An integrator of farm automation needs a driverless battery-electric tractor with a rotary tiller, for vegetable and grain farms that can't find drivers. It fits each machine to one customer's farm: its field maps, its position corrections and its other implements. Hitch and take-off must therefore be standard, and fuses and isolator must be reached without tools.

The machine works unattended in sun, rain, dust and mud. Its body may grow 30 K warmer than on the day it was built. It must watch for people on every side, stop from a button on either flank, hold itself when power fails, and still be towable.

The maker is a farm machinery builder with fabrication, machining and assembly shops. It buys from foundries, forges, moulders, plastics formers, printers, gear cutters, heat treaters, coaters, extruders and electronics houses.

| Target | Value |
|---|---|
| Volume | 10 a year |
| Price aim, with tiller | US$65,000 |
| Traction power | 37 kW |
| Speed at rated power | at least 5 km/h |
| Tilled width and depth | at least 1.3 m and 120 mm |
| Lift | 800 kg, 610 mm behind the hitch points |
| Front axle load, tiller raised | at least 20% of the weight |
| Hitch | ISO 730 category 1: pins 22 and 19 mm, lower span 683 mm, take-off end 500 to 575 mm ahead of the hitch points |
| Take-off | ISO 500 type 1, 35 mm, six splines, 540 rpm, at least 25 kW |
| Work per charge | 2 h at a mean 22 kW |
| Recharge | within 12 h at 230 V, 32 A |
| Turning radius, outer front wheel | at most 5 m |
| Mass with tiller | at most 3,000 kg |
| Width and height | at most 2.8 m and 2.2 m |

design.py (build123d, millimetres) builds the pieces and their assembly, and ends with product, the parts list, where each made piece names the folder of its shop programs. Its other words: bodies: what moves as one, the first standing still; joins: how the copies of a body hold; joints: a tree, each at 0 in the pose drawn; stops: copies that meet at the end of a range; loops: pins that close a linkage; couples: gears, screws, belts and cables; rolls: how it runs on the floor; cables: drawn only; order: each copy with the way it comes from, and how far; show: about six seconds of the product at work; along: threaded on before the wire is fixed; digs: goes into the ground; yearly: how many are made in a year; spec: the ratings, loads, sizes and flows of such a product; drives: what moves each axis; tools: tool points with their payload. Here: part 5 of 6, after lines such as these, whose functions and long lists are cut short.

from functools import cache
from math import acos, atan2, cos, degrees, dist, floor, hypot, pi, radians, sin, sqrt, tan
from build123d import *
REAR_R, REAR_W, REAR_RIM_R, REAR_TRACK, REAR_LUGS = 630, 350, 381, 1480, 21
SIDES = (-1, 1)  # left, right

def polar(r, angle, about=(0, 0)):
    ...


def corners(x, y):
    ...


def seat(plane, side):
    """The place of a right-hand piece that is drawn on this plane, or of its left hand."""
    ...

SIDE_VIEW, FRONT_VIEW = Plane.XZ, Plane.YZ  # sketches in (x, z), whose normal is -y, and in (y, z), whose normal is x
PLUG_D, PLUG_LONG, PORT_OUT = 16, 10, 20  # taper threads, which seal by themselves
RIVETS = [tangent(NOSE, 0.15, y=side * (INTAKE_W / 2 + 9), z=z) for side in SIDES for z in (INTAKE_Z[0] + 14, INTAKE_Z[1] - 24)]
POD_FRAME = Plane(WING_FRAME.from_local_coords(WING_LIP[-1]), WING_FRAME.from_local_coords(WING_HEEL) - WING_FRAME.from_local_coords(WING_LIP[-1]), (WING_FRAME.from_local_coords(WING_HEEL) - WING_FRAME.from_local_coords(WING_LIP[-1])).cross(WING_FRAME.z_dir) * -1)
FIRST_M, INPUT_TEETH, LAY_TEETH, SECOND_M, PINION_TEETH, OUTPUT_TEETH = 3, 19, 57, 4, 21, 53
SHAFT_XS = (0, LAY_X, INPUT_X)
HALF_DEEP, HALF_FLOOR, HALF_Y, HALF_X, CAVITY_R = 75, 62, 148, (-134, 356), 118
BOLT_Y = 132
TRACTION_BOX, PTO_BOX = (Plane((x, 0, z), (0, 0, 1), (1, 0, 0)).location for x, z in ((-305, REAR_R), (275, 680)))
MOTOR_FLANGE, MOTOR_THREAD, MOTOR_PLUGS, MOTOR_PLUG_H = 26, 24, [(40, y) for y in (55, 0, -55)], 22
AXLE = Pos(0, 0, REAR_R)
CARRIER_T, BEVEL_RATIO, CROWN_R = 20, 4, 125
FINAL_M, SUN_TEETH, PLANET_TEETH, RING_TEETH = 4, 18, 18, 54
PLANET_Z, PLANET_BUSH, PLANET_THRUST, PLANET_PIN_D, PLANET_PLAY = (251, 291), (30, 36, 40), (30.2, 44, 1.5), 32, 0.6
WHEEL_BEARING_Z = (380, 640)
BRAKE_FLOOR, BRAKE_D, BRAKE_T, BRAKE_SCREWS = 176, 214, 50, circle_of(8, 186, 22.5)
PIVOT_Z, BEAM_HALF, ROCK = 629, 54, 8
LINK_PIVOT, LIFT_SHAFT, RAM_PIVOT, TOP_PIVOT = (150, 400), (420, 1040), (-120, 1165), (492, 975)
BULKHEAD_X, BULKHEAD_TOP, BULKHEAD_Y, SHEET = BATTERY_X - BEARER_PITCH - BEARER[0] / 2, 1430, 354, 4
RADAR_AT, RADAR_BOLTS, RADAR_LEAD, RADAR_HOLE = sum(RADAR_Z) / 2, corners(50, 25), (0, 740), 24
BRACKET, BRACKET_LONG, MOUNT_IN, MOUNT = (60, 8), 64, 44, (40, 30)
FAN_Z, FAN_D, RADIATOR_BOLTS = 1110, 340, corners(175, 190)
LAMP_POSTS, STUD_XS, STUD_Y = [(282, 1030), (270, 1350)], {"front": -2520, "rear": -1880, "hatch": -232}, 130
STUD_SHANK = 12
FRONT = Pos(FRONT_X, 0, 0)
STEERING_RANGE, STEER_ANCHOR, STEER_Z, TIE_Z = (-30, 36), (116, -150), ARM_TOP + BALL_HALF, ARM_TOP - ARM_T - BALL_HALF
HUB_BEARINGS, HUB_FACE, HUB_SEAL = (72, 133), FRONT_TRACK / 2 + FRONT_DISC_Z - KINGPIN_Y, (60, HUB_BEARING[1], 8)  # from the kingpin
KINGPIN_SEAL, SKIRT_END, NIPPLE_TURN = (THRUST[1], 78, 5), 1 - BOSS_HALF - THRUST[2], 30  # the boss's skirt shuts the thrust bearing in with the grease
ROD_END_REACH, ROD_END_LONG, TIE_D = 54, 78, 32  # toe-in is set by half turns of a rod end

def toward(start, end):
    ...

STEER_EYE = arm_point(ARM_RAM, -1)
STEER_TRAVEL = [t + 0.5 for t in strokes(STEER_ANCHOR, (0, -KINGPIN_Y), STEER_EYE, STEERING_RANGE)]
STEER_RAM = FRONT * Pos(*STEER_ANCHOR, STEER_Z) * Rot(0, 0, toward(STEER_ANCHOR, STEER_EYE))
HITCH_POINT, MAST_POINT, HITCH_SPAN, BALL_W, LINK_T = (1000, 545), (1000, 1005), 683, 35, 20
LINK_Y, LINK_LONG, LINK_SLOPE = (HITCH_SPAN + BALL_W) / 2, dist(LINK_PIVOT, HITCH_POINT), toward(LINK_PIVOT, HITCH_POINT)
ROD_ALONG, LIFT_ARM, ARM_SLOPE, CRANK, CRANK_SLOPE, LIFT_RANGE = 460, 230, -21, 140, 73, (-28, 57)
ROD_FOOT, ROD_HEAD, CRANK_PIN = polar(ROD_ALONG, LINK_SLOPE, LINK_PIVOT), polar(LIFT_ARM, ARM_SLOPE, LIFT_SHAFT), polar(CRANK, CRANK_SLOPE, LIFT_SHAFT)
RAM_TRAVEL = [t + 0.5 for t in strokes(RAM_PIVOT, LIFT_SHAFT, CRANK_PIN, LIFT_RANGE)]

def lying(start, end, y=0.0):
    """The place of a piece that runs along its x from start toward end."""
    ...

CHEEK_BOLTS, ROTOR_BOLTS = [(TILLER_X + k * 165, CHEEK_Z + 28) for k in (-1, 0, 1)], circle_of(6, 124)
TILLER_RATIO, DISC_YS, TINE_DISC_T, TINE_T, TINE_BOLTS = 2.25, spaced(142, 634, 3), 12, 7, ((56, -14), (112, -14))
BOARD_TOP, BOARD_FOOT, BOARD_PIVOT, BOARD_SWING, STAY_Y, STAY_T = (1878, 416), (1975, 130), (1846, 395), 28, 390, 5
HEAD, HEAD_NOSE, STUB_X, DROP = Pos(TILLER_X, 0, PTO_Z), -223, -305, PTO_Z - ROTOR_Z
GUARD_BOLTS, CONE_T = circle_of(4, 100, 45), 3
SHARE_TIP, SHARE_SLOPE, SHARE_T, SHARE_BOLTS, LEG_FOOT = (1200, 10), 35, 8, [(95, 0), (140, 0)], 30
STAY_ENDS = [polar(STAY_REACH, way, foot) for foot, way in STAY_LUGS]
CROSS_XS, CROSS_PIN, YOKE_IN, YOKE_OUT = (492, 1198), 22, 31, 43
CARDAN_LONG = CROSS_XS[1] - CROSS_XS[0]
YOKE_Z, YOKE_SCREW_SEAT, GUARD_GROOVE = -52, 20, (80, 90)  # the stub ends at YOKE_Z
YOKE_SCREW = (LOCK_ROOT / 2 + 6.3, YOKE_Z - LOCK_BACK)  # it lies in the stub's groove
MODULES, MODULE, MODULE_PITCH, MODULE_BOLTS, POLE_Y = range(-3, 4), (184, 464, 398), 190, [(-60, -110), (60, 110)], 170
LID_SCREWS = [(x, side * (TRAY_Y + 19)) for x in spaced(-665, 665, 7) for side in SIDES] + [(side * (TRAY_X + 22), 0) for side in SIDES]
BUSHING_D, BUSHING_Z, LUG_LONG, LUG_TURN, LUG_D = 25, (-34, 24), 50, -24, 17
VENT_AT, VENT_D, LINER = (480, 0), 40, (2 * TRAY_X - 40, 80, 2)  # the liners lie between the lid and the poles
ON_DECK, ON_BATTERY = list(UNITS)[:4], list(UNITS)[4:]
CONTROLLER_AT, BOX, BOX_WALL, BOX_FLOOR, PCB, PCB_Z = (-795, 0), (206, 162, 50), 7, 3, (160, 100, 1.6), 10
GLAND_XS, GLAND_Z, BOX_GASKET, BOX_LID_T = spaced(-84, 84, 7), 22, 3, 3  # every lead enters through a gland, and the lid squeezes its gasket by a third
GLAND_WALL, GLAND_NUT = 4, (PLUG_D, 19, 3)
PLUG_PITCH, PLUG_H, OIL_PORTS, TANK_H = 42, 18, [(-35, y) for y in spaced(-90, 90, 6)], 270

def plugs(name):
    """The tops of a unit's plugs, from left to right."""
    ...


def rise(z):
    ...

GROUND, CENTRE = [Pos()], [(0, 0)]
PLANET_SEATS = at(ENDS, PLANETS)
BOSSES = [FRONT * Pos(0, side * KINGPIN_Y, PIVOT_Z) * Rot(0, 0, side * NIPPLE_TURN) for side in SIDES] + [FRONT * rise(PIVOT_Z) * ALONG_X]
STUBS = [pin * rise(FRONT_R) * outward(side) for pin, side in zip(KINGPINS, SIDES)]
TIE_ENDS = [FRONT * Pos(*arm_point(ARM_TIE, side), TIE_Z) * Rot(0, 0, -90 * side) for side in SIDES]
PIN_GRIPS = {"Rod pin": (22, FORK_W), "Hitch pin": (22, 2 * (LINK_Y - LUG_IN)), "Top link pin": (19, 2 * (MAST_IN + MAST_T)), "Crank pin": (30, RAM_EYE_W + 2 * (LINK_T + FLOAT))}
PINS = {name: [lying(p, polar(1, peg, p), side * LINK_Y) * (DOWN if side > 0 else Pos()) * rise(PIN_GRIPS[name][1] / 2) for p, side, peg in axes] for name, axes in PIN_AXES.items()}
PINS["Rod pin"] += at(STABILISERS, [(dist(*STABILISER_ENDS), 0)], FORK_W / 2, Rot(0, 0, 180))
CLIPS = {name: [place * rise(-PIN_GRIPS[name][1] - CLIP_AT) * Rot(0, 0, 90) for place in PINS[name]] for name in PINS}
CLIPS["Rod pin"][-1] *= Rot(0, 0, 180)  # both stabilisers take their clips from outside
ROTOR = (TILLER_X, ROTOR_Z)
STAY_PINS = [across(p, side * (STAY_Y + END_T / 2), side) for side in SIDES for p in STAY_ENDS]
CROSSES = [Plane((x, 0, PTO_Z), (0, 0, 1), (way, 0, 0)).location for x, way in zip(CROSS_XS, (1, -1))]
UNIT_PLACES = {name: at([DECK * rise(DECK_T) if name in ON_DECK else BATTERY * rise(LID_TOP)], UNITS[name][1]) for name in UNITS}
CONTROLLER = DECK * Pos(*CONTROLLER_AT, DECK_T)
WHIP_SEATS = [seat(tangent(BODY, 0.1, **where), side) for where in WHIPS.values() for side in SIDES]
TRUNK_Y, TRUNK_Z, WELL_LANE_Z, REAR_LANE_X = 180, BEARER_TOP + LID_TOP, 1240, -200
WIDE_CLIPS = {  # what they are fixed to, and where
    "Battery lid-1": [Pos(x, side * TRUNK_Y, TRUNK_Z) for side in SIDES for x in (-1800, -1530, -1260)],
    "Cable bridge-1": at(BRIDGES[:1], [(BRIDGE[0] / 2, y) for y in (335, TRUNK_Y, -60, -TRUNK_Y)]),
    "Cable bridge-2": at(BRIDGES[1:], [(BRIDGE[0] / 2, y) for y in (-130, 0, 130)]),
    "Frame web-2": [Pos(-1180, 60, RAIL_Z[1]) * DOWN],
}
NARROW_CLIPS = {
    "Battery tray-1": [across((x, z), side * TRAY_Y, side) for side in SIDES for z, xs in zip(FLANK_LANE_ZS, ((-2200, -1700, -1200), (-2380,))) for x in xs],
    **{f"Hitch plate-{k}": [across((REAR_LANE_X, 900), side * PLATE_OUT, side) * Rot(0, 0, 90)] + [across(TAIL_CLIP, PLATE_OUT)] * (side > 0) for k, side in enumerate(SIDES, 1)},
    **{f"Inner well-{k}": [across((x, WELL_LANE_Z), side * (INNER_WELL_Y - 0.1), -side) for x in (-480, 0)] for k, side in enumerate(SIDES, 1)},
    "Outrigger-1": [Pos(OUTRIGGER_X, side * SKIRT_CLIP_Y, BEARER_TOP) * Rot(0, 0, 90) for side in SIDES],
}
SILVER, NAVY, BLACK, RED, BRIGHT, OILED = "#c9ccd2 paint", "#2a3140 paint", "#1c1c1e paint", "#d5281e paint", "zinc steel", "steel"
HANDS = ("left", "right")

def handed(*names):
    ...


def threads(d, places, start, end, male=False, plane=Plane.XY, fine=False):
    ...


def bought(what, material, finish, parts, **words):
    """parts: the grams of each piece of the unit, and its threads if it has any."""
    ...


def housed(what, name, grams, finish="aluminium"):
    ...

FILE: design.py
MOTOR_THREADS = threads(12, corners(66, BOLT_Y), -HALF_DEEP, -HALF_DEEP - MOTOR_THREAD)
PLUG_THREAD = threads(PLUG_D, CENTRE, 0, -PLUG_LONG, True, fine=True)
CARDAN = "telescopic cardan shaft, series 4, 35 mm 6-spline yokes with interfering bolts, ratchet clutch 900 Nm and guard"
BOUGHT = {
    **bought("tractor tyre 360/70R28 R-1", "rubber", "black rubber", {"Rear tyre": 58000}),
    **bought("tractor tyre 300/80-22 R-1", "rubber", "black rubber", {"Front tyre": 38000}),
    **bought("tractor wheel W12x28 with disc", "steel", "#e8e8e6 paint", {"Rear wheel": 50000}),
    **bought("tractor wheel W10x22 with disc, 6 holes", "steel", "#e8e8e6 paint", {"Front wheel": 33000}),
    **bought("liquid-cooled PM synchronous motor 350 V 37 kW, 118 Nm at 3000 rpm, 240 Nm peak, with resolver", "aluminium", "aluminium", {"Traction motor stator": (52000, MOTOR_THREADS), "Traction motor rotor": 22000}),
    **bought("liquid-cooled PM synchronous motor 350 V 30 kW, 70 Nm at 4100 rpm, 140 Nm peak, with resolver", "aluminium", "aluminium", {"PTO motor stator": (32000, MOTOR_THREADS), "PTO motor rotor": 13000}),
    **bought("bevel gearbox 4:1 with differential and hydraulic differential lock", "steel", OILED, {"Differential carrier": 22000, "Bevel pinion": 3000, "Crown wheel": 20000, "Side gear": 2200}),
    **bought("spring-applied wet disc brake 1200 Nm, hydraulic release", "steel", "blackened steel", {"Brake body": 8000, "Brake discs": 2500}),
    **bought("centre-drive tiller bevel gearbox 2.25:1, 37 kW", "cast iron", RED, {"Tiller gearbox case": (62000, threads(8, GUARD_BOLTS, HEAD_NOSE, HEAD_NOSE + 16, plane=FRONT_VIEW)), "Tiller input shaft": 4400, "Tiller upright shaft": 6400, "Tiller output gear": 4600}),
    **bought(CARDAN, "steel", "#4a4420 paint", {"Cardan yoke": (2300, threads(12, [YOKE_SCREW], 10, 31, plane=FRONT_VIEW)), "Cardan clutch yoke": (4200, threads(12, [YOKE_SCREW], -10, -40, plane=FRONT_VIEW)), "Cardan cross": 600, "Cardan outer tube": 4200, "Cardan inner tube": 3600}),
    **bought(CARDAN, "HDPE", "#4a4420 plastic", {"Cardan outer guard": 420, "Cardan inner guard": 400}),
    **bought("implement guard cone 224, ISO 4254-1", "steel", RED, {"Guard cone": 3100}),
    **bought(f"hydraulic steering cylinder 45/22 x {sum(STEER_TRAVEL):.0f}, 160 bar, with ball eyes and position potentiometer", "steel", BLACK, {"Steering cylinder barrel": 2400, "Steering cylinder rod": 1400, "Steering cylinder ball": 90}),
    **bought(f"hydraulic lift cylinder 90/40 x {sum(RAM_TRAVEL):.0f}, 160 bar, single-acting, pulling, with load-holding and lowering valve on the rod side and position potentiometer", "steel", BLACK, {"Lift cylinder barrel": 12000, "Lift cylinder rod": 7200}),
    **bought("ball bearing 6208 C3", "steel", OILED, {"Gear bearing inner ring": 170, "Gear bearing outer ring": 200}),
    **bought("taper roller bearing 32010", "steel", OILED, {"Hub bearing cone": 240, "Hub bearing cup": 130}),
    **bought("taper roller bearing 30214", "steel", OILED, {"Wheel bearing cone": 830, "Wheel bearing cup": 440}),
    **bought("thrust ball bearing 51110", "steel", OILED, {"Thrust bearing shaft washer": 80, "Thrust bearing housing washer": 80}),
    **bought("flange ball bearing unit 208, 6 bolts, sealed", "cast iron", RED, {"Rotor bearing housing": (2700, threads(12, ROTOR_BOLTS, 0, 18)), "Rotor bearing insert": 250}),
    **bought("bronze bush 30x36x40 with oil grooves", "bronze", "bronze", {"Planet bush": 110}),
    **bought("bronze thrust washer 30x44x1.5 with oil grooves", "bronze", "bronze", {"Planet thrust washer": 11}),
    **bought("self-lubricating bronze bush 50x55x40", "bronze", "bronze", {"Axle bush": 140}),
    **bought("spherical plain bearing GE 70 UK-2RS, maintenance-free", "steel", OILED, {"Lift bearing inner ring": 830, "Lift bearing outer ring": 740}),
    **bought("NBR shaft seal 40x62x7", "rubber NBR", "black rubber", {"Gearbox seal": 22}),
    **bought("NBR shaft seal 60x80x8", "rubber NBR", "black rubber", {"Hub seal": 38}),
    **bought("NBR grease seal 70x78x5", "rubber NBR", "black rubber", {"Kingpin seal": 10}),
    **bought("grease nipple DIN 71412 A M6", "steel", BRIGHT, {"Grease nipple": (3, threads(6, CENTRE, 0, -5.5, True))}),
    **bought("NBR cassette seal 90x125x12", "rubber NBR", "black rubber", {"Axle seal": 190}),
    **bought("NBR end cap 62x7", "rubber NBR", "black rubber", {"Bore cap": 30}),
    **bought("O-ring 95x3, NBR", "rubber NBR", "black rubber", {"Pilot O-ring": 3}),
    **bought("O-ring 9x1.5, NBR 90", "rubber NBR", "black rubber", {"Port O-ring": 0.1}),
    **bought("taper screw plug DIN 906 M16x1.5", "steel", BRIGHT, {"Oil plug": (13, PLUG_THREAD)}),
    **bought("breather plug, M16x1.5 taper", "brass", "brass", {"Breather": (45, PLUG_THREAD)}),
    **bought("hose port, M16x1.5 taper, with plug-in nose 12", "steel", BRIGHT, {"Brake port": (65, PLUG_THREAD), "Lock port": (65, PLUG_THREAD)}),
    **bought("shim pack 21x54x1, in leaves of 0.05", "steel", OILED, {"Wheel shim": 15}),
    **bought("shim pack 17x48x1, in leaves of 0.05", "steel", OILED, {"Hub shim": 12}),
    **bought("knurled compression limiter M6, 12 x 6", "brass", "brass", {"Ear sleeve": 4}),
    **bought("spacer 6.4x12x2", "steel", BRIGHT, {"Lid spacer": 1.3}),
    **bought("self-adhesive closed-cell EPDM foam strip 7x3", "foam", "black rubber", {"Lid gasket": 12}),
    **bought("self-adhesive closed-cell EPDM foam strip 3x3", "foam", "black rubber", {"Controller gasket": 1}),
    **bought("self-adhesive closed-cell EPDM foam strip 12x6, soft", "foam", "black rubber", {"Hatch seal": 20}),
    **bought("woven glass tape, laid in methacrylate adhesive", "glass cloth", "#d8d4b8 plastic", {"Spine tape": 170, "Tail tape": 90, **dict.fromkeys(handed("Waist tape", "Nose tape"), 150)}),
    **bought("fender welt 18, EPDM, painted", "rubber EPDM", SILVER, dict.fromkeys(handed("Front welt", "Rear welt"), 400)),
    **bought("rubber mount 40x30, type B, steel stud and insert M8", "rubber", "black rubber", {"Shell mount": (75, threads(8, CENTRE, 0, 10) + threads(8, CENTRE, MOUNT[1], MOUNT[1] + 12, True))}),
    **bought("harness clip 88, steel with PVC sleeve, to weld or bond on", "steel", BLACK, {"Wide cable clip": 30}),
    **bought("harness clip 26, steel with PVC sleeve, to weld or bond on", "steel", BLACK, {"Narrow cable clip": 18}),
    **bought("battery vent M40x1.5 with membrane and burst disc, IP67", "PA66", "black plastic", {"Battery vent": (45, threads(VENT_D, CENTRE, 0, -12, True, fine=True))}),
    **bought("lock nut M40x1.5", "brass", "brass", {"Vent nut": (24, threads(VENT_D, CENTRE, 0, 5, fine=True))}),
    **bought("rubber grommet for a 50 hole in 4 sheet", "rubber EPDM", "black rubber", {"Bulkhead grommet": 8}),
    **bought("rubber grommet for a 24 hole in 10 plate", "rubber EPDM", "black rubber", {"Radar grommet": 5}),
    **bought("sealed feed-through connector M25x1.5, 600 V 300 A, IP67", "PA66", "#e2701c plastic", {"Lid terminal": (90, threads(BUSHING_D, CENTRE, 0, -12, True, fine=True))}),
    **bought("lock nut M25x1.5", "brass", "brass", {"Terminal nut": (12, threads(BUSHING_D, CENTRE, 0, 5, fine=True))}),
    **bought("lock nut M16x1.5", "brass", "brass", {"Gland nut": (3, threads(PLUG_D, CENTRE, 0, GLAND_NUT[2], fine=True))}),
    **bought("tubular cable lug 70 mm2, M8", "copper", "tin", {"Cable lug": 48}),
    **bought("weld-on earth stud M8 with its nut", "stainless steel", "steel", {"Earth stud": 20}),
    **bought("hub grease cap 80", "steel", BLACK, {"Hub cap": 420}),
    **bought("flat hub cap 80", "steel", "#5e3630 paint", {"Rear hub cap": 380}),
    **bought("rod end ISO 12240-4 K 20, M20x1.5", "steel", BRIGHT, {"Rod end": (260, threads(20, CENTRE, 30, ROD_END_LONG, True, FRONT_VIEW, True)), "Rod end ball": 90}),
    **bought("weld-on ball end, category 1", "steel", BLACK, {"Ball end": 840}),
    **bought("weld-on ball eye, bore 50", "steel", BLACK, {"Link eye": 1400, "Link ball": 310}),
    **bought("turnbuckle stabiliser M24 with ball eye 50 and clevis 22", "steel", BLACK, {"Stabiliser": 4200, "Stabiliser ball": 310}),
    **bought("adjustable lift rod, category 1, 480 to 590", "steel", BLACK, {"Lift rod": 3700}),
    **bought("turnbuckle top link, category 1", "steel", BLACK, {"Top link": 3600}),
    **bought("clevis pin 22x44", "steel", BRIGHT, {"Rod pin": 230}),
    **bought("lower link pin 22x67, category 1", "steel", BRIGHT, {"Hitch pin": 300}),
    **bought("top link pin 19x66, category 1", "steel", BRIGHT, {"Top link pin": 220}),
    **bought("hardened clevis pin 30x92", "steel", BRIGHT, {"Crank pin": 680}),
    **{name: part for d, clip in ((22, "Link pin clip"), (19, "Top link pin clip"), (30, "Crank pin clip")) for name, part in bought(f"spring R-clip 4 for pin {d}", "spring steel", BRIGHT, {clip: 12}).items()},
    **bought("rotary tiller blade 225, left hand, hardened 65Mn", "spring steel", "blackened steel", {"Tine left": 490}),
    **bought("rotary tiller blade 225, right hand, hardened 65Mn", "spring steel", "blackened steel", {"Tine right": 490}),
    **bought("duckfoot share 108x8, hardened boron steel", "spring steel", "blackened steel", {"Share": 800}),
    **bought("LiFePO4 battery module 51.2 V 154 Ah with cell monitor, protection and thermistors", "aluminium", "#2f5f9e plastic", {"Battery module": (58000, threads(8, MODULE_BOLTS, 0, 16) + threads(8, [(0, side * POLE_Y) for side in SIDES], MODULE[2] + 8, MODULE[2] - 8))}),
    **housed("battery disconnect unit 400 V 300 A with fuses, contactors, precharge, service plug, insulation monitor and BMS", "Disconnect unit", 9000, "#e2701c paint"),
    **housed("navigation computer 12 V 40 W with dual RTK receiver, IMU and radio modems", "Navigation computer", 2800, "black anodised"),
    **housed("liquid-cooled motor inverter 400 V 250 A, CAN, with resolver input and safe torque off", "Inverter", 9500),
    **housed("hydraulic power pack 350 V 5.5 kW, 160 bar, with inverter, tank, filter, hand pump, relief and reducing valves and 12 V proportional valves", "Hydraulic pack", 32000, BLACK),
    **housed("on-board charger 6.6 kW with DC/DC converter 14 V 1.5 kW", "Charger", 9000),
    **housed("AGM battery 12 V 70 Ah with pole fuse, in its holder", "Auxiliary battery", 20000, "black plastic"),
    **housed("sealed fuse and relay box 12 V with main relay 70 A", "Fuse box", 1100, "black plastic"),
    **bought("radiator with fan 12 V 120 W and coolant pump", "aluminium", BLACK, {"Radiator": (9000, threads(6, RADIATOR_BOLTS, 0, 14))}),
    **bought("radar sensor 77 GHz, 150 degrees wide, 12 V 6 W, CAN", "PBT", "black plastic", {"Radar": (320, threads(6, RADAR_BOLTS, 0, 12))}),
    **{name: part for hand, side in zip(HANDS, SIDES) for name, part in bought(f"LED headlamp cluster 12 V 36 W, {hand}", "aluminium", "chrome", {f"Headlamp {hand}": (1500, threads(6, [(side * y, z) for y, z in LAMP_POSTS], BULKHEAD_X - SHEET, BULKHEAD_X - SHEET - 14, plane=FRONT_VIEW))}).items()},
    **bought("LED strip lamp 12 V 12 W, white", "PC", "#d8dcd8 plastic", {"Work lamp": 220}),
    **bought("LED strip lamp 12 V 6 W, red", "PC", "#b0323c plastic", {"Tail lamp": 160}),
    **bought("LED strip lamp 12 V 4 W, amber, left", "PC", "#d9c4b0 plastic", {"Pod lamp left": 60}),
    **bought("LED strip lamp 12 V 4 W, amber, right", "PC", "#d9c4b0 plastic", {"Pod lamp right": 60}),
    **bought("touch display 10 inch, 12 V 10 W, CAN", "glass", "black plastic", {"Display": 900}),
    **bought("charging inlet 230 V 32 A with lid", "PC", SILVER, {"Charging inlet": 450}),
    **bought("emergency stop button 22 mm, two NC contacts", "PC", "#c01820 plastic", {"Emergency stop button": (70, threads(22, CENTRE, 0, -14, True, fine=True))}),
    **bought("key switch 22 mm, off and on, IP67", "brass", "chrome", {"Key switch": (90, threads(22, CENTRE, 0, -18, True, fine=True))}),
    **bought("fixing ring M22x1.5", "PA66", "black plastic", dict.fromkeys(("Stop button nut", "Key switch nut"), (3, threads(22, CENTRE, 0, 6, fine=True)))),
    **bought("whip antenna on ball mount", "PC", "white plastic", {"Antenna mount": 50}),
    **bought("whip antenna on ball mount", "PC", "black plastic", {"Whip antenna": 20}),
    **bought("GNSS survey antenna", "PC", "white plastic", {"Satellite antenna": 300}),
    **bought("ball stud 11, M6", "steel", BRIGHT, {"Ball stud": (10, threads(6, CENTRE, 0, -STUD_SHANK, True))}),
    **bought("rubber socket for ball stud 11", "rubber EPDM", "black rubber", {"Stud socket": 8}),
}


def of(name, *numbers):
    return [f"{name}-{n}" for n in numbers]


def lot(name, count, k=1):
    """The copies of the k-th lot of this many."""
    return of(name, *range(count * (k - 1) + 1, count * k + 1))


def one(*names, k=1):
    return [f"{name}-{k}" for name in names]


def joined(how, *pairs):
    """Each pair is a copy and the copies that it is joined to."""
    return [[first, other, how] for first, others in pairs for other in others]


def paired(how, firsts, seconds):
    """The seconds are shared evenly among the firsts."""
    return [[firsts[n * len(firsts) // len(seconds)], second, how] for n, second in enumerate(seconds)]


def put(way, travel, *lots):
    """One step for each list of copies, and for each single copy."""
    return [{"put": [names] if isinstance(names, str) else names, "from": [round(v, 4) for v in way], "travel": travel} for names in lots]


def group(name, *steps):
    return [{"group": name, "steps": sum(steps, [])}]


def by_path(names, *moves):
    return [{"put": [names] if isinstance(names, str) else names, "path": [list(move) for move in moves]}]


def hinge(name, on, point, axis, **words):
    return {"name": name, "type": "hinge", "on": on, "moves": name, "at": list(point), "axis": list(axis), **words}


def slide(name, on, place, travel, axis=(1, 0, 0)):
    return {"name": name, "type": "slide", "on": on, "moves": name, "at": list(place.position), "axis": list((place * Pos(axis)).position - place.position), "range": [-travel[0], travel[1]]}


def pin(first, second, point, axis):
    return {"between": [first, second], "at": list(point), "axis": list(axis)}


def gears(follows, drive, ratio, *between, **words):
    return {"follows": follows, "drive": drive, "ratio": ratio, "between": list(between), **words}


def xyz(point, y=0.0):
    return point[0], y, point[1]


REAR, FORE, RIGHT, LEFT, UP, UNDER = (1, 0, 0), (-1, 0, 0), (0, 1, 0), (0, -1, 0), (0, 0, 1), (0, 0, -1)
EACH_SIDE = list(zip((1, 2), HANDS, SIDES))
EACH_BOX = [(1, "traction", "Traction", TRACTION_BOX), (2, "PTO", "PTO", PTO_BOX)]
SMALL_END, LARGE_END = ("Small end washer", "Small end bolt, thread lock"), ("Large end washer", "Large end bolt, thread lock")
PLANET_END, ROTOR_END = ("Planet end washer", "Planet end bolt, thread lock"), ("Rotor end washer", "Rotor end bolt, thread lock")
PIN_COPIES = [copy for name in PINS for copy in lot(name, len(PINS[name]))]
PIN_CLIPS = [*lot("Link pin clip", 8), *lot("Top link pin clip", 2), "Crank pin clip-1"]
FINAL_RATIO, BOX_RATIO = 1 + RING_TEETH / SUN_TEETH, OUTPUT_TEETH / PINION_TEETH * LAY_TEETH / INPUT_TEETH

bodies = {"frame": []}
joints, loops, couples = [], [], []
for k, name, title, box in EACH_BOX:
    races = lambda n: of("Gear bearing inner ring", 6 * k - 5 + n, 6 * k - 2 + n)
    output = "PTO" if k == 2 else "bevel pinion"
    bodies[output] = one("Output shaft", "Output gear", k=k) + races(0) + one("Cardan yoke" if k == 2 else "Bevel pinion")
    bodies[f"{name} layshaft"] = one("Layshaft", "Lay gear", k=k) + races(1)
    bodies[f"{name} rotor"] = one("Input shaft", k=k) + races(2) + one(f"{title} motor rotor")
    joints += [hinge(body, "frame", (box * Pos(x, 0, 0)).position, FORE) for body, x in zip((output, f"{name} layshaft", f"{name} rotor"), SHAFT_XS)]
    couples += [gears(f"{name} layshaft", output, -OUTPUT_TEETH / PINION_TEETH, *one("Layshaft", "Output gear", k=k)), gears(f"{name} rotor", f"{name} layshaft", -LAY_TEETH / INPUT_TEETH, *one("Input shaft", "Lay gear", k=k))]

AXLE_BOSSES = [*lot("Kingpin boss", 2), "Axle boss-1"]
bodies["PTO"] += one("Yoke screw")
bodies["crown wheel"] = one("Crown wheel")
bodies["front axle"] = [*lot("Beam web", 2), *lot("Beam flange", 2), *AXLE_BOSSES, *lot("Kingpin seal", 2), *lot("Grease nipple", 2), *lot("Axle bush", 6), *lot("Thrust bearing housing washer", 2), *one("Steering lug", "Steering post", "Steering cylinder ball"), "Steering bolt-3"]
bodies["lift"] = [*one("Lift shaft", "Crank pin"), *lot("Lift crank", 2), *lot("Lift arm", 2), *lot("Lift tube", 2), *lot("Lift bearing inner ring", 2), *one(*LARGE_END, k=5), *one(*LARGE_END, k=6), "Crank pin clip-1"]
joints += [
    hinge("crown wheel", "frame", AXLE.position, LEFT),
    hinge("front axle", "frame", BOSSES[2].position, REAR, range=[-ROCK, ROCK], holds_by="load"),
    hinge("lift", "frame", xyz(LIFT_SHAFT), LEFT, range=list(LIFT_RANGE)),
]
for k, hand, side in EACH_SIDE:
    wheel_name, sun, knuckle = f"rear wheel {hand}", f"sun {hand}", "steering" if side < 0 else "knuckle right"
    bodies[wheel_name] = [*one("Wheel shaft", "Wheel shim", "Planet carrier", "Rear hub", "Rear hub cap", "Hub plate", "Rear wheel", "Rear tyre", *LARGE_END, k=k), *one(*LARGE_END, k=k + 2), *(copy for name in ("Planet pin", "Planet thrust washer", *PLANET_END) for copy in lot(name, 3, k)), *lot("Planet thrust washer", 3, k + 2), *lot("Wheel bearing cone", 2, k), *lot("Hub bolt", 8, k), *lot("Rear wheel bolt", 8, k)]
    bodies[sun] = one("Sun shaft", "Side gear", "Brake discs", k=k)
    joints += [hinge(wheel_name, "frame", (0, side * sum(WHEEL_BEARING_Z) / 2, REAR_R), LEFT), hinge(sun, "frame", (0, side * 85, REAR_R), LEFT)]
    for n in range(3 * k - 2, 3 * k + 1):
        bodies[f"planet {n}"] = one("Planet gear", "Planet bush", k=n)
        joints += [hinge(f"planet {n}", wheel_name, (PLANET_SEATS[n - 1] * rise(sum(PLANET_Z) / 2)).position, LEFT)]
        couples += [gears(f"planet {n}", wheel_name, -RING_TEETH / PLANET_TEETH, f"Planet gear-{n}", f"Ring gear-{k}", planet=True)]
    bodies[knuckle] = [*one("Kingpin", "Stub axle", "Steering arm", "Thrust bearing shaft washer", "Hub shim", "Rod end ball", "Steering bolt", *SMALL_END, k=k), *one(*SMALL_END, k=k + 2), *lot("Hub bearing cone", 2, k), *["Steering cylinder ball-2", "Steering bolt-4"] * (side < 0)]
    bodies[f"front wheel {hand}"] = [*one("Front hub", "Hub seal", "Hub cap", "Front wheel", "Front tyre", k=k), *lot("Hub bearing cup", 2, k), *lot("Front wheel bolt", 6, k), *lot("Front wheel nut", 6, k)]
    bodies[f"lower link {hand}"] = one("Lower link", "Ball end", "Link eye", "Stabiliser lug", "Stabiliser", k=k) + one("Rod pin", "Link pin clip", k=k + 4)
    bodies[f"lift rod {hand}"] = [f"Lift rod-{k}", *lot("Rod pin", 2, k), *lot("Link pin clip", 2, k)]
    joints += [
        hinge(knuckle, "front axle", BOSSES[k - 1].position, UP, range=sorted(-side * turn for turn in STEERING_RANGE)),
        hinge(f"front wheel {hand}", knuckle, (STUBS[k - 1] * rise(HUB_FACE)).position, LEFT),
        hinge(f"lower link {hand}", "frame", xyz(LINK_PIVOT, side * LINK_Y), LEFT),
        hinge(f"lift rod {hand}", "lift", xyz(ROD_HEAD, side * LINK_Y), LEFT),
    ]
    loops += [pin(f"lift rod {hand}", f"lower link {hand}", xyz(ROD_FOOT, side * LINK_Y), LEFT)]

STAY_PIN = ("Stay bush", "Stay bolt", "Stay nut")
TILLER_FRAME = [*lot("Tiller beam", 2), *one("Hood", "Gearbox saddle", "Share leg"), *lot("End plate", 2), *lot("Hitch lug", 4), *lot("Mast leg", 2), *lot("Mast head", 2), *lot("Stay lug", 2)]
bodies |= {
    "tie rod": ["Tie rod-1", *lot("Rod end", 2), *lot("Tie rod nut", 2)],
    "steering barrel": one("Steering cylinder barrel"),
    "steering rod": one("Steering cylinder rod"),
    "lift barrel": one("Lift cylinder barrel"),
    "lift ram": one("Lift cylinder rod"),
    "top link": one("Top link"),
    "tiller": [*TILLER_FRAME, *one("Tiller gearbox case", "Guard cone", "Share"), *one(*STAY_PIN), *one(*STAY_PIN, k=3), *lot("Link pin clip", 2, 4), "Top link pin-2", "Top link pin clip-2", *(copy for name, count in {"Side plate": 2, "Side cheek": 2, "Cheek bolt": 6, "Cheek nut": 6, "Mast brace": 2, "Brace spacer": 1, "Brace bolt": 2, "Brace nut": 2, "Tiller gearbox bolt": 4, "Tiller gearbox nut": 4, "Rotor bearing housing": 2, "Rotor bearing bolt": 12, "Board bush": 2, "Board bolt": 2, "Board nut": 2, "Guard cone bolt": 4, "Share screw": 2, "Share nut": 2, "Hitch pin": 2}.items() for copy in lot(name, count))],
    "trailing board": ["Trailing board-1", *lot("Stay lug", 2, 2), *one(*STAY_PIN, k=2), *one(*STAY_PIN, k=4)],
    **{f"stay {hand}": one("Stay", k=k) for k, hand, _ in EACH_SIDE},
    "tiller input": [*one("Tiller input shaft", "Cardan clutch yoke"), "Yoke screw-2"],
    "tiller upright": one("Tiller upright shaft"),
    "tiller rotor": ["Tiller output gear-1", *lot("Rotor shaft", 2), *lot("Rotor bearing insert", 2), *lot("Tine disc", 8), *lot("Tine left", 16), *lot("Tine right", 16), *lot("Tine bolt", 64), *lot("Tine nut", 64), *one(*ROTOR_END), *one(*ROTOR_END, k=2)],
    "front cross": ["Cardan cross-1"],
    "cardan outer": one("Cardan outer tube"),
    "cardan inner": one("Cardan inner tube"),
    "rear cross": ["Cardan cross-2"],
    "outer guard": one("Cardan outer guard"),
    "inner guard": one("Cardan inner guard"),
}
# Rod ends, cylinder eyes and the ends of the links are ball joints. With the stabilisers taut all swing in one plane
joints += [
    hinge("tie rod", "steering", TIE_ENDS[0].position, UP),
    hinge("steering barrel", "front axle", STEER_RAM.position, UP),
    slide("steering rod", "steering barrel", STEER_RAM, STEER_TRAVEL),
    hinge("lift barrel", "frame", xyz(RAM_PIVOT), LEFT),
    slide("lift ram", "lift barrel", lying(RAM_PIVOT, CRANK_PIN), RAM_TRAVEL),
    hinge("top link", "frame", xyz(TOP_PIVOT), LEFT),
    hinge("tiller", "lower link left", xyz(HITCH_POINT, -LINK_Y), LEFT),
    hinge("tiller input", "tiller", (HEAD * Pos(-150, 0, 0)).position, FORE),
    hinge("tiller upright", "tiller", (HEAD * rise(-DROP / 2)).position, UP),
    hinge("tiller rotor", "tiller", xyz(ROTOR), LEFT),
    hinge("front cross", "PTO", CROSSES[0].position, LEFT),
    hinge("cardan outer", "front cross", CROSSES[0].position, UP),
    slide("cardan inner", "cardan outer", CROSSES[0] * rise(CARDAN_LONG / 2), (80, 200), UP),
    hinge("rear cross", "cardan inner", CROSSES[1].position, UP),
    *(hinge(f"{half} guard", f"cardan {half}", (cross * rise(sum(GUARD_GROOVE) / 2)).position, FORE) for half, cross in zip(("outer", "inner"), CROSSES)),
    hinge("trailing board", "tiller", xyz(BOARD_PIVOT), LEFT, range=[0, BOARD_SWING], holds_by="load"),
    *(hinge(f"stay {hand}", "trailing board", STAY_PINS[2 * k - 1].position, LEFT) for k, hand, _ in EACH_SIDE),
]
loops += [
    pin("tie rod", "knuckle right", TIE_ENDS[1].position, UP),
    pin("steering rod", "steering", (FRONT * Pos(*STEER_EYE, STEER_Z)).position, UP),
    pin("lift ram", "lift", xyz(CRANK_PIN), LEFT),
    pin("tiller", "lower link right", xyz(HITCH_POINT, LINK_Y), LEFT),
    pin("top link", "tiller", xyz(MAST_POINT), LEFT),
    *(pin(f"stay {hand}", "tiller", STAY_PINS[2 * k - 2].position, LEFT) | {"type": "slot", "along": list(xyz(polar(1, toward(*STAY_ENDS))))} for k, hand, _ in EACH_SIDE),
    *(pin("rear cross", "tiller input", CROSSES[1].position + (0, side * (YOKE_IN + YOKE_OUT) / 2, 0), LEFT) for side in SIDES),
]
couples += [
    gears("sun left", "rear wheel left", FINAL_RATIO, "Sun shaft-1", "Planet gear-1", planet=True),
    gears("crown wheel", "sun left", 1, "Crown wheel-1", "Side gear-1", unit=True),
    gears("sun right", "crown wheel", 1, "Side gear-2", "Crown wheel-1", unit=True),
    gears("rear wheel right", "sun right", 1 / FINAL_RATIO, "Planet gear-4", "Sun shaft-2", planet=True),
    gears("bevel pinion", "crown wheel", -BEVEL_RATIO, "Bevel pinion-1", "Crown wheel-1", unit=True),
    gears("tiller upright", "tiller input", 1, "Tiller upright shaft-1", "Tiller input shaft-1", unit=True),
    gears("tiller rotor", "tiller upright", 1 / TILLER_RATIO, "Tiller output gear-1", "Tiller upright shaft-1", unit=True),
]

# The steel frames are MAG welded in jigs. Lamps, display, inlet and antennas are bedded in polyurethane, which seals their holes.
# The shell's panels are bonded in a jig, edge to edge, and taped from behind.
CLIPS_ON = {}
for name, carriers in (("Wide cable clip", WIDE_CLIPS), ("Narrow cable clip", NARROW_CLIPS)):
    for n, carrier in enumerate((carrier for carrier, places in carriers.items() for _ in places), 1):
        CLIPS_ON.setdefault(carrier, []).append(f"{name}-{n}")
FLAPS = one("Flap", "Key flap")
joins = [
    *joined("glue", ("Nose-1", one("Grille", "Intake panel", "Radar window", *handed("Headlamp lens", "Bonnet side"))), ("Centre panel right-1", one("Centre panel left", "Charge ring", "Display housing", "Front plinth", "Front saddle")), ("Tail panel right-1", one("Tail panel left", "Work lamp", "Tail lamp"))),
    *joined("glue", ("Top panel-1", one("Hatch foot", "Front louvre", "Middle louvre", "Rear louvre", "Rear plinth")), ("Lid-1", one("Front lid foot", "Rear lid foot")), ("Charge ring-1", one("Charging inlet")), ("Display housing-1", one("Display"))),
    *paired("glue", one("Front plinth", "Rear plinth"), lot("Satellite antenna", 2)),
    *paired("glue", one("Front lid foot", "Rear lid foot", "Hatch foot"), lot("Stud socket", 6)),
    *paired("glue", lot("Antenna mount", 4), lot("Whip antenna", 4)),
    *joined("glue", ("Lid gasket-1", ["Battery tray-1", *lot("Battery end", 2)]), ("Battery lid-1", lot("Lid liner", 2)), ("Controller box-1", one("Controller gasket"))),
    *([carrier, clip, "glue" if "well" in carrier else "weld"] for carrier, clips in CLIPS_ON.items() for clip in clips),
    *paired("weld", lot("Hoop", 2), lot("Cable bridge", 2)),
    ["Hoop-2", "Stud plate-1", "weld"],
    *paired("snap", lot("Stud socket", 6), lot("Ball stud", 6)),
    *paired("press", lot("Gear case half", 4), lot("Gearbox seal", 4)),
    *paired("press", lot("Gear case half", 4), lot("Bore cap", 8)),
    *paired("press", of("Gear case half", 1, 3), lot("Case dowel", 4)),
    *paired("press", one("Centre case"), of("Case dowel", 5, 6)),
    *[[f"{shaft}-{k}", f"Gear bearing inner ring-{6 * k - 5 + n + half}", "press"] for k in (1, 2) for n, shaft in enumerate(("Output shaft", "Layshaft", "Input shaft")) for half in (0, 3)],
    *paired("press", lot("Planet gear", 6), lot("Planet bush", 6)),
    *paired("press", lot("Planet carrier", 2), lot("Planet pin", 6)),
    *paired("press", lot("Trumpet", 2), lot("Wheel bearing cup", 4)),
    *paired("press", lot("Wheel shaft", 2), lot("Wheel bearing cone", 4)),
    *paired("press", lot("Trumpet", 2), lot("Axle seal", 2)),
    *paired("press", [*lot("Rear wheel", 2), *lot("Front wheel", 2)], [*lot("Rear tyre", 2), *lot("Front tyre", 2)]),  # the beads are levered over the flanges, and seated by air
    *paired("press", AXLE_BOSSES, lot("Axle bush", 6)),
    *paired("press", lot("Kingpin boss", 2), lot("Kingpin seal", 2)),
    *paired("press", lot("Rear hub", 2), lot("Rear hub cap", 2)),
    *paired("press", lot("Lift flange", 2), lot("Lift bearing outer ring", 2)),
    *paired("press", lot("Front hub", 2), lot("Hub bearing cup", 4)),
    *paired("press", one("Controller box"), lot("Insert", 12)),
    *paired("press", one("Controller box"), lot("Ear sleeve", 4)),
    *paired("clamp", PIN_COPIES, PIN_CLIPS),
    *paired("weld", lot("Rail", 2), lot("Deck post", 4)),
    *paired("weld", lot("Deck bearer", 2), lot("Deck post", 4)),
    *paired("weld", lot("Rotor shaft", 2), lot("Tine disc", 8)),
    *paired("weld", ["Battery end-2", "Deck-1", "Rail-2", "Rail-2"], lot("Earth stud", 4)),
    *paired("weld", one("Frame web"), lot("Pivot cheek", 2)),
    *joined("weld", ("Outrigger-1", lot("Radar plate", 2)), ("Hitch plate-2", ["Radar plate-3"])),
    *joined("weld", ("Battery bearer-1", one("Bulkhead")), ("Top link tube-1", lot("Top link lug", 2)), ("Steering lug-1", ["Beam web-2", "Steering post-1"]), ("Lift shaft-1", lot("Lift crank", 2)), ("Battery tray-1", lot("Battery end", 2)), ("Battery lid-1", one("Lid stand")), ("Deck-1", lot("Hoop", 2))),
    *joined("weld", ("Hood-1", ["Gearbox saddle-1", *lot("Tiller beam", 2)]), ("Tiller beam-1", ["Share leg-1", *lot("Hitch lug", 4)]), ("Tiller beam-2", lot("Stay lug", 2)), ("Trailing board-1", lot("Stay lug", 2, 2))),
]
for k, hand, side in EACH_SIDE:
    own = lambda *names: one(*(f"{name} {hand}" for name in names))
    joins += joined("glue", (*own("Bonnet side"), [*own("Front fender", "Wedge", "Front welt", "Nose tape"), f"Front well-{k}", f"Shell bracket-{k}"]), (*own("Wedge"), [f"Wedge lens-{k}"]))
    joins += joined("glue", (*own("Centre panel"), [*own("Tail panel", "Front fender", "Rear fender", "Badge", "Inner rib", "Outer rib", "Stop cup", "Waist tape"), *one("Front well", "Rear well", "Antenna mount", k=k), FLAPS[k - 1], "Spine tape-1", f"Shell bracket-{k + 2}"]))
    joins += joined("glue", (*own("Tail panel"), [*own("Rear fender", "Front gill", "Middle gill", "Rear gill", "Rear saddle", "Waist tape"), *one("Tail tape", "Hatch seal"), f"Antenna mount-{k + 2}"]), (f"Pod back-{k}", own("Rear fender", "Pod")), (*own("Pod"), own("Pod lamp")))
    joins += joined("glue", (*own("Rear fender"), [*own("Rear welt"), *one("Inner well", "Fender rib", k=k)]), (f"Inner well-{k}", [f"Fender rib-{k}", f"Shell bracket-{k + 4}"]), ("Nose-1", own("Nose tape")))
    joins += joined("press", (f"Front hub-{k}", one("Hub seal", "Hub cap", k=k)), (f"Stub axle-{k}", [f"Kingpin-{k}"]))
    joins += joined("weld", (f"Rail-{k}", [f"Hitch plate-{k}", "Front plate-1", "Outrigger-1", *lot("Pivot cheek", 2), *lot("Battery bearer", 3), *lot("Frame web", 3)]), (f"Hitch plate-{k}", one("Link bar", "Top link tube")))
    joins += joined("weld", (f"Beam web-{k}", [*lot("Beam flange", 2), "Axle boss-1"]), (f"Beam flange-{k}", lot("Kingpin boss", 2)), (f"Steering arm-{k}", one("Kingpin", "Stub axle", k=k)))
    joins += joined("weld", (f"Lower link-{k}", one("Ball end", "Link eye", "Stabiliser lug", k=k)), (f"End plate-{k}", lot("Tiller beam", 2)), (f"Mast leg-{k}", [f"Hitch lug-{2 * k - 1}", f"Mast head-{k}"]))

# ---------------------------------------------------------------- order of assembly
def frame_steps():
    return [
        *put(UP, 10, "Rail-1"),
        *put(RIGHT, 300, "Hitch plate-1", lot("Pivot cheek", 2), one("Link bar", "Top link tube"), "Hitch plate-2", "Rail-2"),
        *put(FORE, 50, "Front plate-1"),
        *put(UP, 400, [*lot("Battery bearer", 3), "Outrigger-1"], lot("Frame web", 2), lot("Deck post", 4), lot("Deck bearer", 2), lot("Top link lug", 2), CLIPS_ON["Outrigger-1"]),
        *put(UNDER, 50, "Frame web-3", CLIPS_ON["Frame web-2"], lot("Radar plate", 2)),
        *put(REAR, 50, "Radar plate-3"),
        *put(RIGHT, 50, of("Earth stud", 3, 4) + CLIPS_ON["Hitch plate-2"]),
        *put(LEFT, 50, CLIPS_ON["Hitch plate-1"]),
        *put(FORE, 200, "Bulkhead-1"),
        *put(REAR, 15, [*lot("Bulkhead grommet", 4), "Radar grommet-1"]),
    ]


def gearbox_steps(k, name, title, _):
    races = lambda half: [of("Gear bearing inner ring", n) + of("Gear bearing outer ring", n) for n in range(6 * k - 5 + 3 * half, 6 * k - 2 + 3 * half)]
    return group(
        f"{name} gearbox",
        put(REAR, 300, f"Gear case half-{2 * k - 1}", *races(0), *one("Input shaft", "Output shaft", "Lay gear", "Layshaft", "Output gear", k=k), *races(1), lot("Case dowel", 2, k), f"Gear case half-{2 * k}", [f"Gearbox seal-{2 * k}", *lot("Bore cap", 2, 2 * k)]),
        put(FORE, 100, [f"Gearbox seal-{2 * k - 1}", *lot("Bore cap", 2, 2 * k - 1)], one(f"{title} motor stator", f"{title} motor rotor")),
        put(REAR, 180, lot("Motor bolt", 4, k)),
        put(UNDER, 30, lot("Oil plug", 2, k)),
        put(UP, 30, [f"Oil plug-{k + 8}", f"Breather-{k}"]),
        put(FORE, 30, f"Oil plug-{2 * k + 13}"),
        put(REAR, 30, f"Oil plug-{2 * k + 14}"),
    )


def port_steps(port, k, way):
    return group(f"port {k}", put(-Vector(way), 15, port, f"Port O-ring-{k}")) + put(way, 60, f"@port {k}")


def transaxle_steps():
    return group(
        "transaxle",
        put(FORE, 320, "Centre case-1", of("Case dowel", 5, 6), [*one("Differential carrier", "Bevel pinion", "Crown wheel"), *lot("Side gear", 2)]),
        put(REAR, 30, lot("Oil plug", 4, 2)),
        port_steps("Lock port-1", 3, UP),
        *(gearbox_steps(*box) + put(way, 200, f"@{box[1]} gearbox", lot(f"{box[2]} gearbox bolt", 4)) for box, way in zip(EACH_BOX, (FORE, REAR))),
    ) + put(UP, 900, "@transaxle")


def final_drive_steps(k, hand, side):
    out, inward = (0, side, 0), (0, -side, 0)
    races = lambda n: one("Wheel bearing cone", "Wheel bearing cup", k=n)
    planets = [group(f"planet {n}", put(out, 50, *one("Planet gear", "Planet bush", k=n))) + put(inward, 60, f"@planet {n}") for n in range(3 * k - 2, 3 * k + 1)]
    return [
        *put(UP, 700, f"Case shim-{k}"),
        *group(
            f"{hand} brake",
            put(inward, 20, *one("Brake housing", "Pilot O-ring", k=k)),
            put(out, 90, one("Brake body", "Brake discs", k=k), lot("Brake screw", len(BRAKE_SCREWS), k)),
            *(put(way, 50, name) for way, name in ((UP, f"Breather-{k + 2}"), (REAR, f"Oil plug-{k + 10}"), (UNDER, f"Oil plug-{k + 12}"))),
            port_steps(f"Brake port-{k}", k, FORE),
        ),
        *put(out, 260, f"@{hand} brake", *one("Sun shaft", "Ring gear", k=k)),
        *group(
            f"{hand} axle",
            put(out, 380, f"Trumpet-{k}", races(2 * k), *one("Wheel shaft", "Axle seal", k=k)),
            group(f"{hand} carrier", put(out, 90, f"Planet carrier-{k}", lot("Planet pin", 3, k))),
            put(inward, 140, races(2 * k - 1), f"@{hand} carrier", *one("Wheel shim", *LARGE_END, k=k), lot("Planet thrust washer", 3, k)),
            *planets,
            put(inward, 30, lot("Planet thrust washer", 3, k + 2), *(lot(name, 3, k) for name in PLANET_END)),
        ),
        *put(out, 200, f"@{hand} axle", lot("Trumpet bolt", 8, k), f"Rear hub-{k}", *one(*LARGE_END, k=k + 2), *one("Rear hub cap", "Hub plate", k=k), lot("Hub bolt", 8, k)),
    ]


def knuckle_steps(k, hand, side):
    out, inward = (0, side, 0), (0, -side, 0)
    races = lambda n: one("Hub bearing cone", "Hub bearing cup", k=n)
    return [
        *group(f"{hand} knuckle", put(UNDER, 240, *one("Stub axle", "Kingpin", "Steering arm", k=k)), put(UP, 160, one("Thrust bearing shaft washer", "Thrust bearing housing washer", k=k))),
        *put(UNDER, 160, f"@{hand} knuckle"),
        *put(UP, 50, *one(*SMALL_END, k=k)),
        *group(f"{hand} hub", put(inward, 70, f"Front hub-{k}", lot("Front wheel bolt", 6, k), races(2 * k - 1), f"Hub seal-{k}"), put(out, 50, races(2 * k))),
        *put(out, 120, f"@{hand} hub", f"Hub shim-{k}", *one(*SMALL_END, k=k + 2), f"Hub cap-{k}"),
    ]


def front_axle_steps():
    return [
        *group(
            "front axle",
            put(UP, 150, "Beam flange-1", lot("Beam web", 2), "Beam flange-2"),
            put(REAR, 150, "Axle boss-1", "Steering lug-1"),
            put(UNDER, 150, lot("Kingpin boss", 2), "Steering post-1", of("Axle bush", 1, 3), lot("Kingpin seal", 2)),
            *(put((*polar(1, side * NIPPLE_TURN), 0), 40, f"Grease nipple-{k}") for k, _, side in EACH_SIDE),
            put(UP, 60, of("Axle bush", 2, 4)),
            put(FORE, 60, "Axle bush-5"),
            put(REAR, 60, "Axle bush-6"),
            *(knuckle_steps(*side) for side in EACH_SIDE),
            group("tie rod", put(UP, 10, "Tie rod-1"), *(group(f"{hand} rod end", put((0, -side, 0), 50, one("Rod end", "Rod end ball", k=k), f"Tie rod nut-{k}")) + put((0, side, 0), 40, f"@{hand} rod end") for k, hand, side in EACH_SIDE)),
            put(REAR, 200, [*one("Steering cylinder barrel", "Steering cylinder rod"), *lot("Steering cylinder ball", 2)]),
            put(UP, 50, "Steering bolt-4"),
            put(UNDER, 60, "@tie rod", lot("Steering bolt", 3)),
        ),
        *put(UNDER, 200, "@front axle"),
        *put(FORE, 170, "Pivot pin-1"),
        *put(REAR, 50, *one(*SMALL_END, k=5)),
    ]


def pinned(name, *numbers, beyond=18):
    steps = []
    for n in numbers:
        head, clip = PINS[name][n - 1], CLIPS[name][n - 1]
        steps += by_path(f"{name}-{n}", (head * rise(PIN_GRIPS[name][1] + beyond)).position - head.position, (200, 0, 100))
        steps += put((clip * Pos(1, 0, 0)).position - clip.position, 40, PIN_CLIPS[PIN_COPIES.index(f"{name}-{n}")])
    return steps


def linkage_steps():
    steps = group("lift shaft", put(LEFT, 420, "Lift shaft-1", "Lift crank-1"), put(RIGHT, 420, "Lift crank-2")) + put(UP, 150, "@lift shaft")
    steps += put(UP, 150, one("Lift cylinder barrel", "Lift cylinder rod"), lot("Ram spacer", 2)) + put(LEFT, 340, "Ram pin-1") + put(RIGHT, 50, *one(*LARGE_END, k=7)) + pinned("Crank pin", 1)
    for k, hand, side in EACH_SIDE:
        out, inward = (0, side, 0), (0, -side, 0)
        steps += group(f"{hand} lift bearing", put(inward, 60, f"Lift flange-{k}", one("Lift bearing inner ring", "Lift bearing outer ring", k=k)))
        steps += put(out, 230, f"@{hand} lift bearing", lot("Lift flange bolt", 4, k), *one("Lift tube", "Lift arm", k=k), *one(*LARGE_END, k=k + 4))
        steps += by_path(of("Lift flange nut", 4 * k - 3, 4 * k), (0, -side * 30, 0), (0, 0, 300)) + by_path(of("Lift flange nut", 4 * k - 2, 4 * k - 1), (0, -side * 30, 0), (300, 0, 0))
        steps += group(f"{hand} lower link", put(out, 40, *one("Lower link", "Ball end", "Stabiliser lug", k=k), one("Link eye", "Link ball", k=k))) + put(out, 180, f"@{hand} lower link")
        steps += by_path(f"Lift rod-{k}", (70, 0, 14), (0, 0, 150), (300, 0, 0)) + pinned("Rod pin", 2 * k - 1, 2 * k)
        steps += put(out, 140, f"Link spacer-{k}", one("Stabiliser", "Stabiliser ball", k=k), *one(*LARGE_END, k=k + 7)) + pinned("Rod pin", k + 4)
    steps += put(REAR, 200, "PTO shield-1") + put(RIGHT, 30, lot("Shield bolt", 2)) + put(LEFT, 30, lot("Shield bolt", 2, 2))
    return steps + put(REAR, 80, "Top link-1") + pinned("Top link pin", 1)


def electric_steps():
    return [
        *put(FORE, 150, one("Radiator", "Radar", *handed("Headlamp"))),
        *by_path(lot("Bulkhead bolt", 8), (120, 0, 0), (0, 0, 700)),
        *put(REAR, 25, lot("Radar bolt", 4)),
        *(step for k, way in ((2, LEFT), (3, RIGHT), (4, REAR)) for step in put(way, 50, f"Radar-{k}") + put(-Vector(way), 25, lot("Radar bolt", 4, k))),
        *group(
            "battery",
            put(FORE, 50, "Battery tray-1", "Battery end-1"),
            put(REAR, 50, "Battery end-2", "Earth stud-1"),
            put(LEFT, 50, CLIPS_ON["Battery tray-1"][:4]),
            put(RIGHT, 50, CLIPS_ON["Battery tray-1"][4:]),
            put(UP, 450, lot("Battery module", 7), [*lot("Bus bar", 6), *lot("Cable lug", 2)], lot("Pole bolt", 14), "Lid gasket-1", lot("Lid spacer", len(LID_SCREWS))),
            put(UNDER, 25, lot("Module bolt", 14)),
            group("battery lid", put(UP, 50, *one("Battery lid", "Lid stand"), CLIPS_ON["Battery lid-1"], *one(*ON_BATTERY, "Battery vent"), lot("Lid terminal", 3)), put(UNDER, 40, lot("Lid liner", 2), lot("Lid unit bolt", 12), [*lot("Terminal nut", 3), "Vent nut-1"])),
            put(UP, 30, "@battery lid", lot("Battery lid bolt", len(LID_SCREWS))),
            put(UNDER, 450, lot("Battery lid nut", len(LID_SCREWS) - 2)),
            *(by_path(f"Battery lid nut-{len(LID_SCREWS) - 2 + k}", (0, 0, -20), (side * 100, 0, 0)) for k, _, side in EACH_SIDE),
        ),
        *by_path("@battery", (0, 0, 10), (72, 0, 0), (0, 0, 700)),
        *put(UP, 70, lot("Battery bolt", 4), lot("Ball stud", 4)),
        *put(UNDER, 45, lot("Battery nut", 4)),
        *by_path(lot("Stud nut", 4), (0, 0, -20), (90, 0, 0), (0, 0, 300)),
        *group(
            "deck",
            put(UP, 60, "Deck-1", [*lot("Hoop", 2), "Earth stud-2"], "Stud plate-1", of("Ball stud", 5, 6)),
            put(FORE, 50, "Cable bridge-1"),
            put(REAR, 50, "Cable bridge-2"),
            group("controller", put(UP, 60, "Controller box-1", lot("Insert", 12), lot("Ear sleeve", 4)), *(by_path(lot("Gland nut", 8, k), (0, -side * 12, 0), (0, 0, 60)) + put((0, side, 0), 30, lot("Cable gland", 8, k)) for k, _, side in EACH_SIDE), put(UP, 60, "Controller board-1", lot("Controller screw", 4), "Controller gasket-1", "Controller lid-1", lot("Controller screw", 12)[4:])),
            put(UP, 60, CLIPS_ON["Cable bridge-1"] + CLIPS_ON["Cable bridge-2"], [*lot("Inverter", 2), *one(*ON_DECK[1:])], "@controller", lot("Controller bolt", 4)),
            put(UNDER, 20, lot("Deck unit bolt", 20), lot("Controller nut", 4), of("Stud nut", 5, 6)),
        ),
        *put(UP, 750, "@deck"),
        *by_path(lot("Deck bolt", 6), (0, 0, 400), (100, 0, 0), (0, 0, 400)),
    ]


def flank_steps(k, hand, side):
    out, inward = (0, side, 0), (0, -side, 0)
    own = lambda *names: one(*(f"{name} {hand}" for name in names))
    mounts = [put((place * rise(1)).position - place.position, 30, one("Antenna mount", "Whip antenna", k=n)) for n in (k, k + 2) for place in [WHIP_SEATS[n - 1]]]
    return group(
        f"{hand} flank",
        put(REAR, 50, *own("Centre panel", "Tail panel")),
        put((0.3, 0, -1), 300, *own("Rear fender"), *one("Inner well", "Fender rib", k=k)),
        put(UNDER, 300, *own("Front fender"), f"Rear well-{k}"),
        put(FORE, 100, f"Front well-{k}"),
        put(inward, 100, *own("Bonnet side"), of("Shell bracket", k, k + 2, k + 4), CLIPS_ON[f"Inner well-{k}"]),
        put(UNDER, 100, *own("Wedge"), of("Shell mount", k, k + 2, k + 4)),
        put((0, -side, -1), 100, *own("Waist tape")),
        put((-0.3, side, 0.6), 100, *own("Front welt", "Rear welt")),
        put((-1, side, 0), 30, f"Wedge lens-{k}"),
        put((seat(POD_FRAME, side) * rise(1)).position - seat(POD_FRAME, side).position, 30, f"Pod back-{k}", *own("Pod", "Pod lamp")),
        put(out, 100, [*own("Front gill", "Middle gill", "Rear gill", "Badge", "Stop cup"), FLAPS[k - 1]], f"Emergency stop button-{k}"),
        put(inward, 50, f"Stop button nut-{k}"),
        put(UP, 30, own("Inner rib", "Outer rib")),
        *mounts,
    ) + put(out, 50, f"@{hand} flank")


def shell_steps():
    return [
        *group(
            "shell",
            *(flank_steps(*side) for side in EACH_SIDE),
            group("nose", put(REAR, 100, *one("Nose", "Grille", "Intake panel", "Radar window", *handed("Headlamp lens"))), *(put(plane.z_dir, 20, f"Intake rivet-{n}") for n, plane in enumerate(RIVETS, 1))),
            put(FORE, 50, "@nose"),
            *(put((0, -side, 0), 50, f"Nose tape {hand}-1") for _, hand, side in EACH_SIDE),
            put(UP, 50, *one("Hatch seal", "Front plinth", "Satellite antenna")),
            put((-1, 0, -1), 50, "Tail tape-1"),
            put(UNDER, 100, "Spine tape-1", one("Front saddle", *handed("Rear saddle"))),
            put(REAR, 30, one("Work lamp", "Tail lamp")),
            put(RIGHT, 100, one("Charge ring", "Display housing"), one("Charging inlet", "Display", "Key switch")),
            put(LEFT, 60, "Key switch nut-1"),
        ),
        *put(UP, 1400, "@shell"),
        *put(UNDER, 55, lot("Shell bolt", 6)),
        *group("lid", put(UNDER, 50, "Lid-1", one("Front lid foot", "Rear lid foot"), lot("Stud socket", 4))),
        *group("hatch", put(UP, 50, "Top panel-1", one("Front louvre", "Middle louvre", "Rear louvre", "Rear plinth"), "Satellite antenna-2"), put(UNDER, 50, "Hatch foot-1", of("Stud socket", 5, 6))),
        *put(UP, 220, "@lid", "@hatch"),
    ]


def wheel_steps(k, hand, side):
    steps = []
    for end, fastener, count in (("Front", "nut", 6), ("Rear", "bolt", 8)):
        steps += group(f"{hand} {end.lower()} wheel", put((0, side, 0), 400, *one(f"{end} wheel", f"{end} tyre", k=k)))
        steps += put((0, side, 0), 300, f"@{hand} {end.lower()} wheel", lot(f"{end} wheel {fastener}", count, k))
    return steps


def rotor_steps(k, hand, side):
    out = (0, side, 0)
    disc = lambda n: group(f"disc {n}", put(LEFT, 45, f"Tine disc-{n}", lot("Tine left", 2, n), lot("Tine bolt", 4, n)), put(RIGHT, 45, lot("Tine right", 2, n), lot("Tine bolt", 4, n + 8), lot("Tine nut", 4, n)), put(LEFT, 45, lot("Tine nut", 4, n + 8)))
    return [
        *group(f"{hand} rotor", put(out, 700, f"Rotor shaft-{k}"), *(disc(n) + put(out, 750, f"@disc {n}") for n in range(4 * k - 3, 4 * k + 1))),
        *by_path(f"@{hand} rotor", (0, side * 46, 0), (0, 0, -400)),
        *put(out, 70, one("Rotor bearing housing", "Rotor bearing insert", k=k), *one(*ROTOR_END, "Side plate", k=k), lot("Rotor bearing bolt", 6, k)),
    ]


def tiller_steps():
    return [
        *put(REAR, 100, [*lot("Cardan cross", 2), *one("Cardan yoke", "Cardan clutch yoke", "Cardan outer tube", "Cardan inner tube", "Cardan outer guard", "Cardan inner guard")]),
        *put(UNDER, 80, "Yoke screw-1"),
        *group(
            "tiller",
            put(UP, 150, "Hood-1", "Gearbox saddle-1"),
            put(UNDER, 100, lot("Tiller beam", 2), lot("End plate", 2), "Share leg-1"),
            put(xyz(polar(1, SHARE_SLOPE + 90)), 60, "Share-1", lot("Share screw", 2)),
            put(xyz(polar(1, SHARE_SLOPE - 90)), 25, lot("Share nut", 2)),
            put(FORE, 200, lot("Hitch lug", 4), lot("Mast leg", 2), lot("Mast head", 2)),
            put(REAR, 30, lot("Stay lug", 2)),
            put(UP, 450, one("Tiller gearbox case", "Tiller input shaft", "Tiller upright shaft", "Tiller output gear"), lot("Tiller gearbox bolt", 4), "Brace spacer-1"),
            put(UNDER, 30, lot("Tiller gearbox nut", 4)),
            put(FORE, 400, "Guard cone-1", lot("Guard cone bolt", 4)),
            *(rotor_steps(*side) for side in EACH_SIDE),
            group("trailing board", put(REAR, 30, "Trailing board-1", lot("Stay lug", 2, 2))),
            put(REAR, 200, "@trailing board"),
            *(by_path(f"Board bush-{k}", (0, -side * 15, 0), (-100, 0, -400)) for k, _, side in EACH_SIDE),
            *(put((0, side, 0), 50, one("Board bolt", "Mast brace", "Stay", k=k), lot("Stay bush", 2, k), lot("Stay bolt", 2, k), f"Side cheek-{k}", lot("Cheek bolt", 3, k)) for k, _, side in EACH_SIDE),
            *(by_path(lot(name, count, k), (0, -side * 25, 0), away) for k, _, side in EACH_SIDE for name, count, away in (("Board nut", 1, (-100, 0, -400)), ("Cheek nut", 3, (-200, 0, -400)), ("Stay nut", 2, (300, 0, 100)))),
            put(LEFT, 115, lot("Brace bolt", 2)),
            put(RIGHT, 30, lot("Brace nut", 2)),
        ),
        *put(REAR, 300, "@tiller"),
        *put(UP, 150, "Yoke screw-2"),
        *pinned("Hitch pin", 1, 2),
        *pinned("Top link pin", 2, beyond=120),
    ]


order = [*frame_steps(), *transaxle_steps(), *sum((final_drive_steps(*side) for side in EACH_SIDE), []), *front_axle_steps(), *linkage_steps(), *electric_steps(), *shell_steps(), *sum((wheel_steps(*side) for side in EACH_SIDE), []), *tiller_steps()]


# ---------------------------------------------------------------- cables and hoses
ORANGE, SHEATH, OIL_HOSE, EARTH, BEND = "#e2701c plastic", "black rubber", "#c0281e plastic", "#7ab030 plastic", 3.3
FRONT_LANE_X, RISER_Y = -1045, BOX[1] / 2 + 59  # before the deck, and beside the controller


def lead(d, finish, *corners, ends_on="frame"):
    """A cable through these corners, bent to a little over three diameters; its last bend rides on the body that it ends on."""
    points = [Vector(p) for p in corners]
    ways = [(b - a).normalized() for a, b in zip(points, points[1:])]
    run = [(points[0], ways[0])]
    for corner, came, goes in zip(points[1:], ways, ways[1:]):
        back = BEND * d * tan(radians(came.get_angle(goes)) / 2)
        run += [(corner - came * back, came), (corner + goes * back, goes)]
    run.append((points[-1], ways[-1]))
    return {"d": d, "finish": finish, "through": [[ends_on if k >= len(run) - 3 else "frame", [round(c, 1) for c in p], [round(c, 3) for c in way]] for k, (p, way) in enumerate(run)]}


def spot_of(place, *point):
    return tuple((place * Pos(*point)).position)


def out_of(point, z):
    """From a plug that looks up or down, to this height."""
    return [tuple(point), (*tuple(point)[:2], z)]


def plug(name, k, z, copy=0, beside=0):
    return out_of(spot_of(UNIT_PLACES[name][copy] * Pos(beside, 0, 0), *plugs(name)[k]), z)


def oil_port(k, z):
    return out_of(spot_of(UNIT_PLACES["Hydraulic pack"][0], *OIL_PORTS[k], TANK_H + PLUG_H), z)


def socket(side, k, z):
    """From the board through the k-th gland on one side of the controller, and up to this height."""
    x, level = CONTROLLER_AT[0] + GLAND_XS[k], CONTROLLER.position.Z + GLAND_Z
    return [(x, side * (PCB[1] / 2 - 20), level - 6), (x, side * (PCB[1] / 2 + 10), level), *out_of((x, side * RISER_Y, level), z)]


def lane(d, y, *xs):
    """Through the clips on the battery's lid and the bridges."""
    return [(x, y, TRUNK_Z + d / 2 + 0.5) for x in xs]


def trunk(d, finish, y, start, xs, end):
    """A cable that comes down into its lane at the first x, and leaves it at the last."""
    return lead(d, finish, *start, *lane(d, y, *xs), *end)
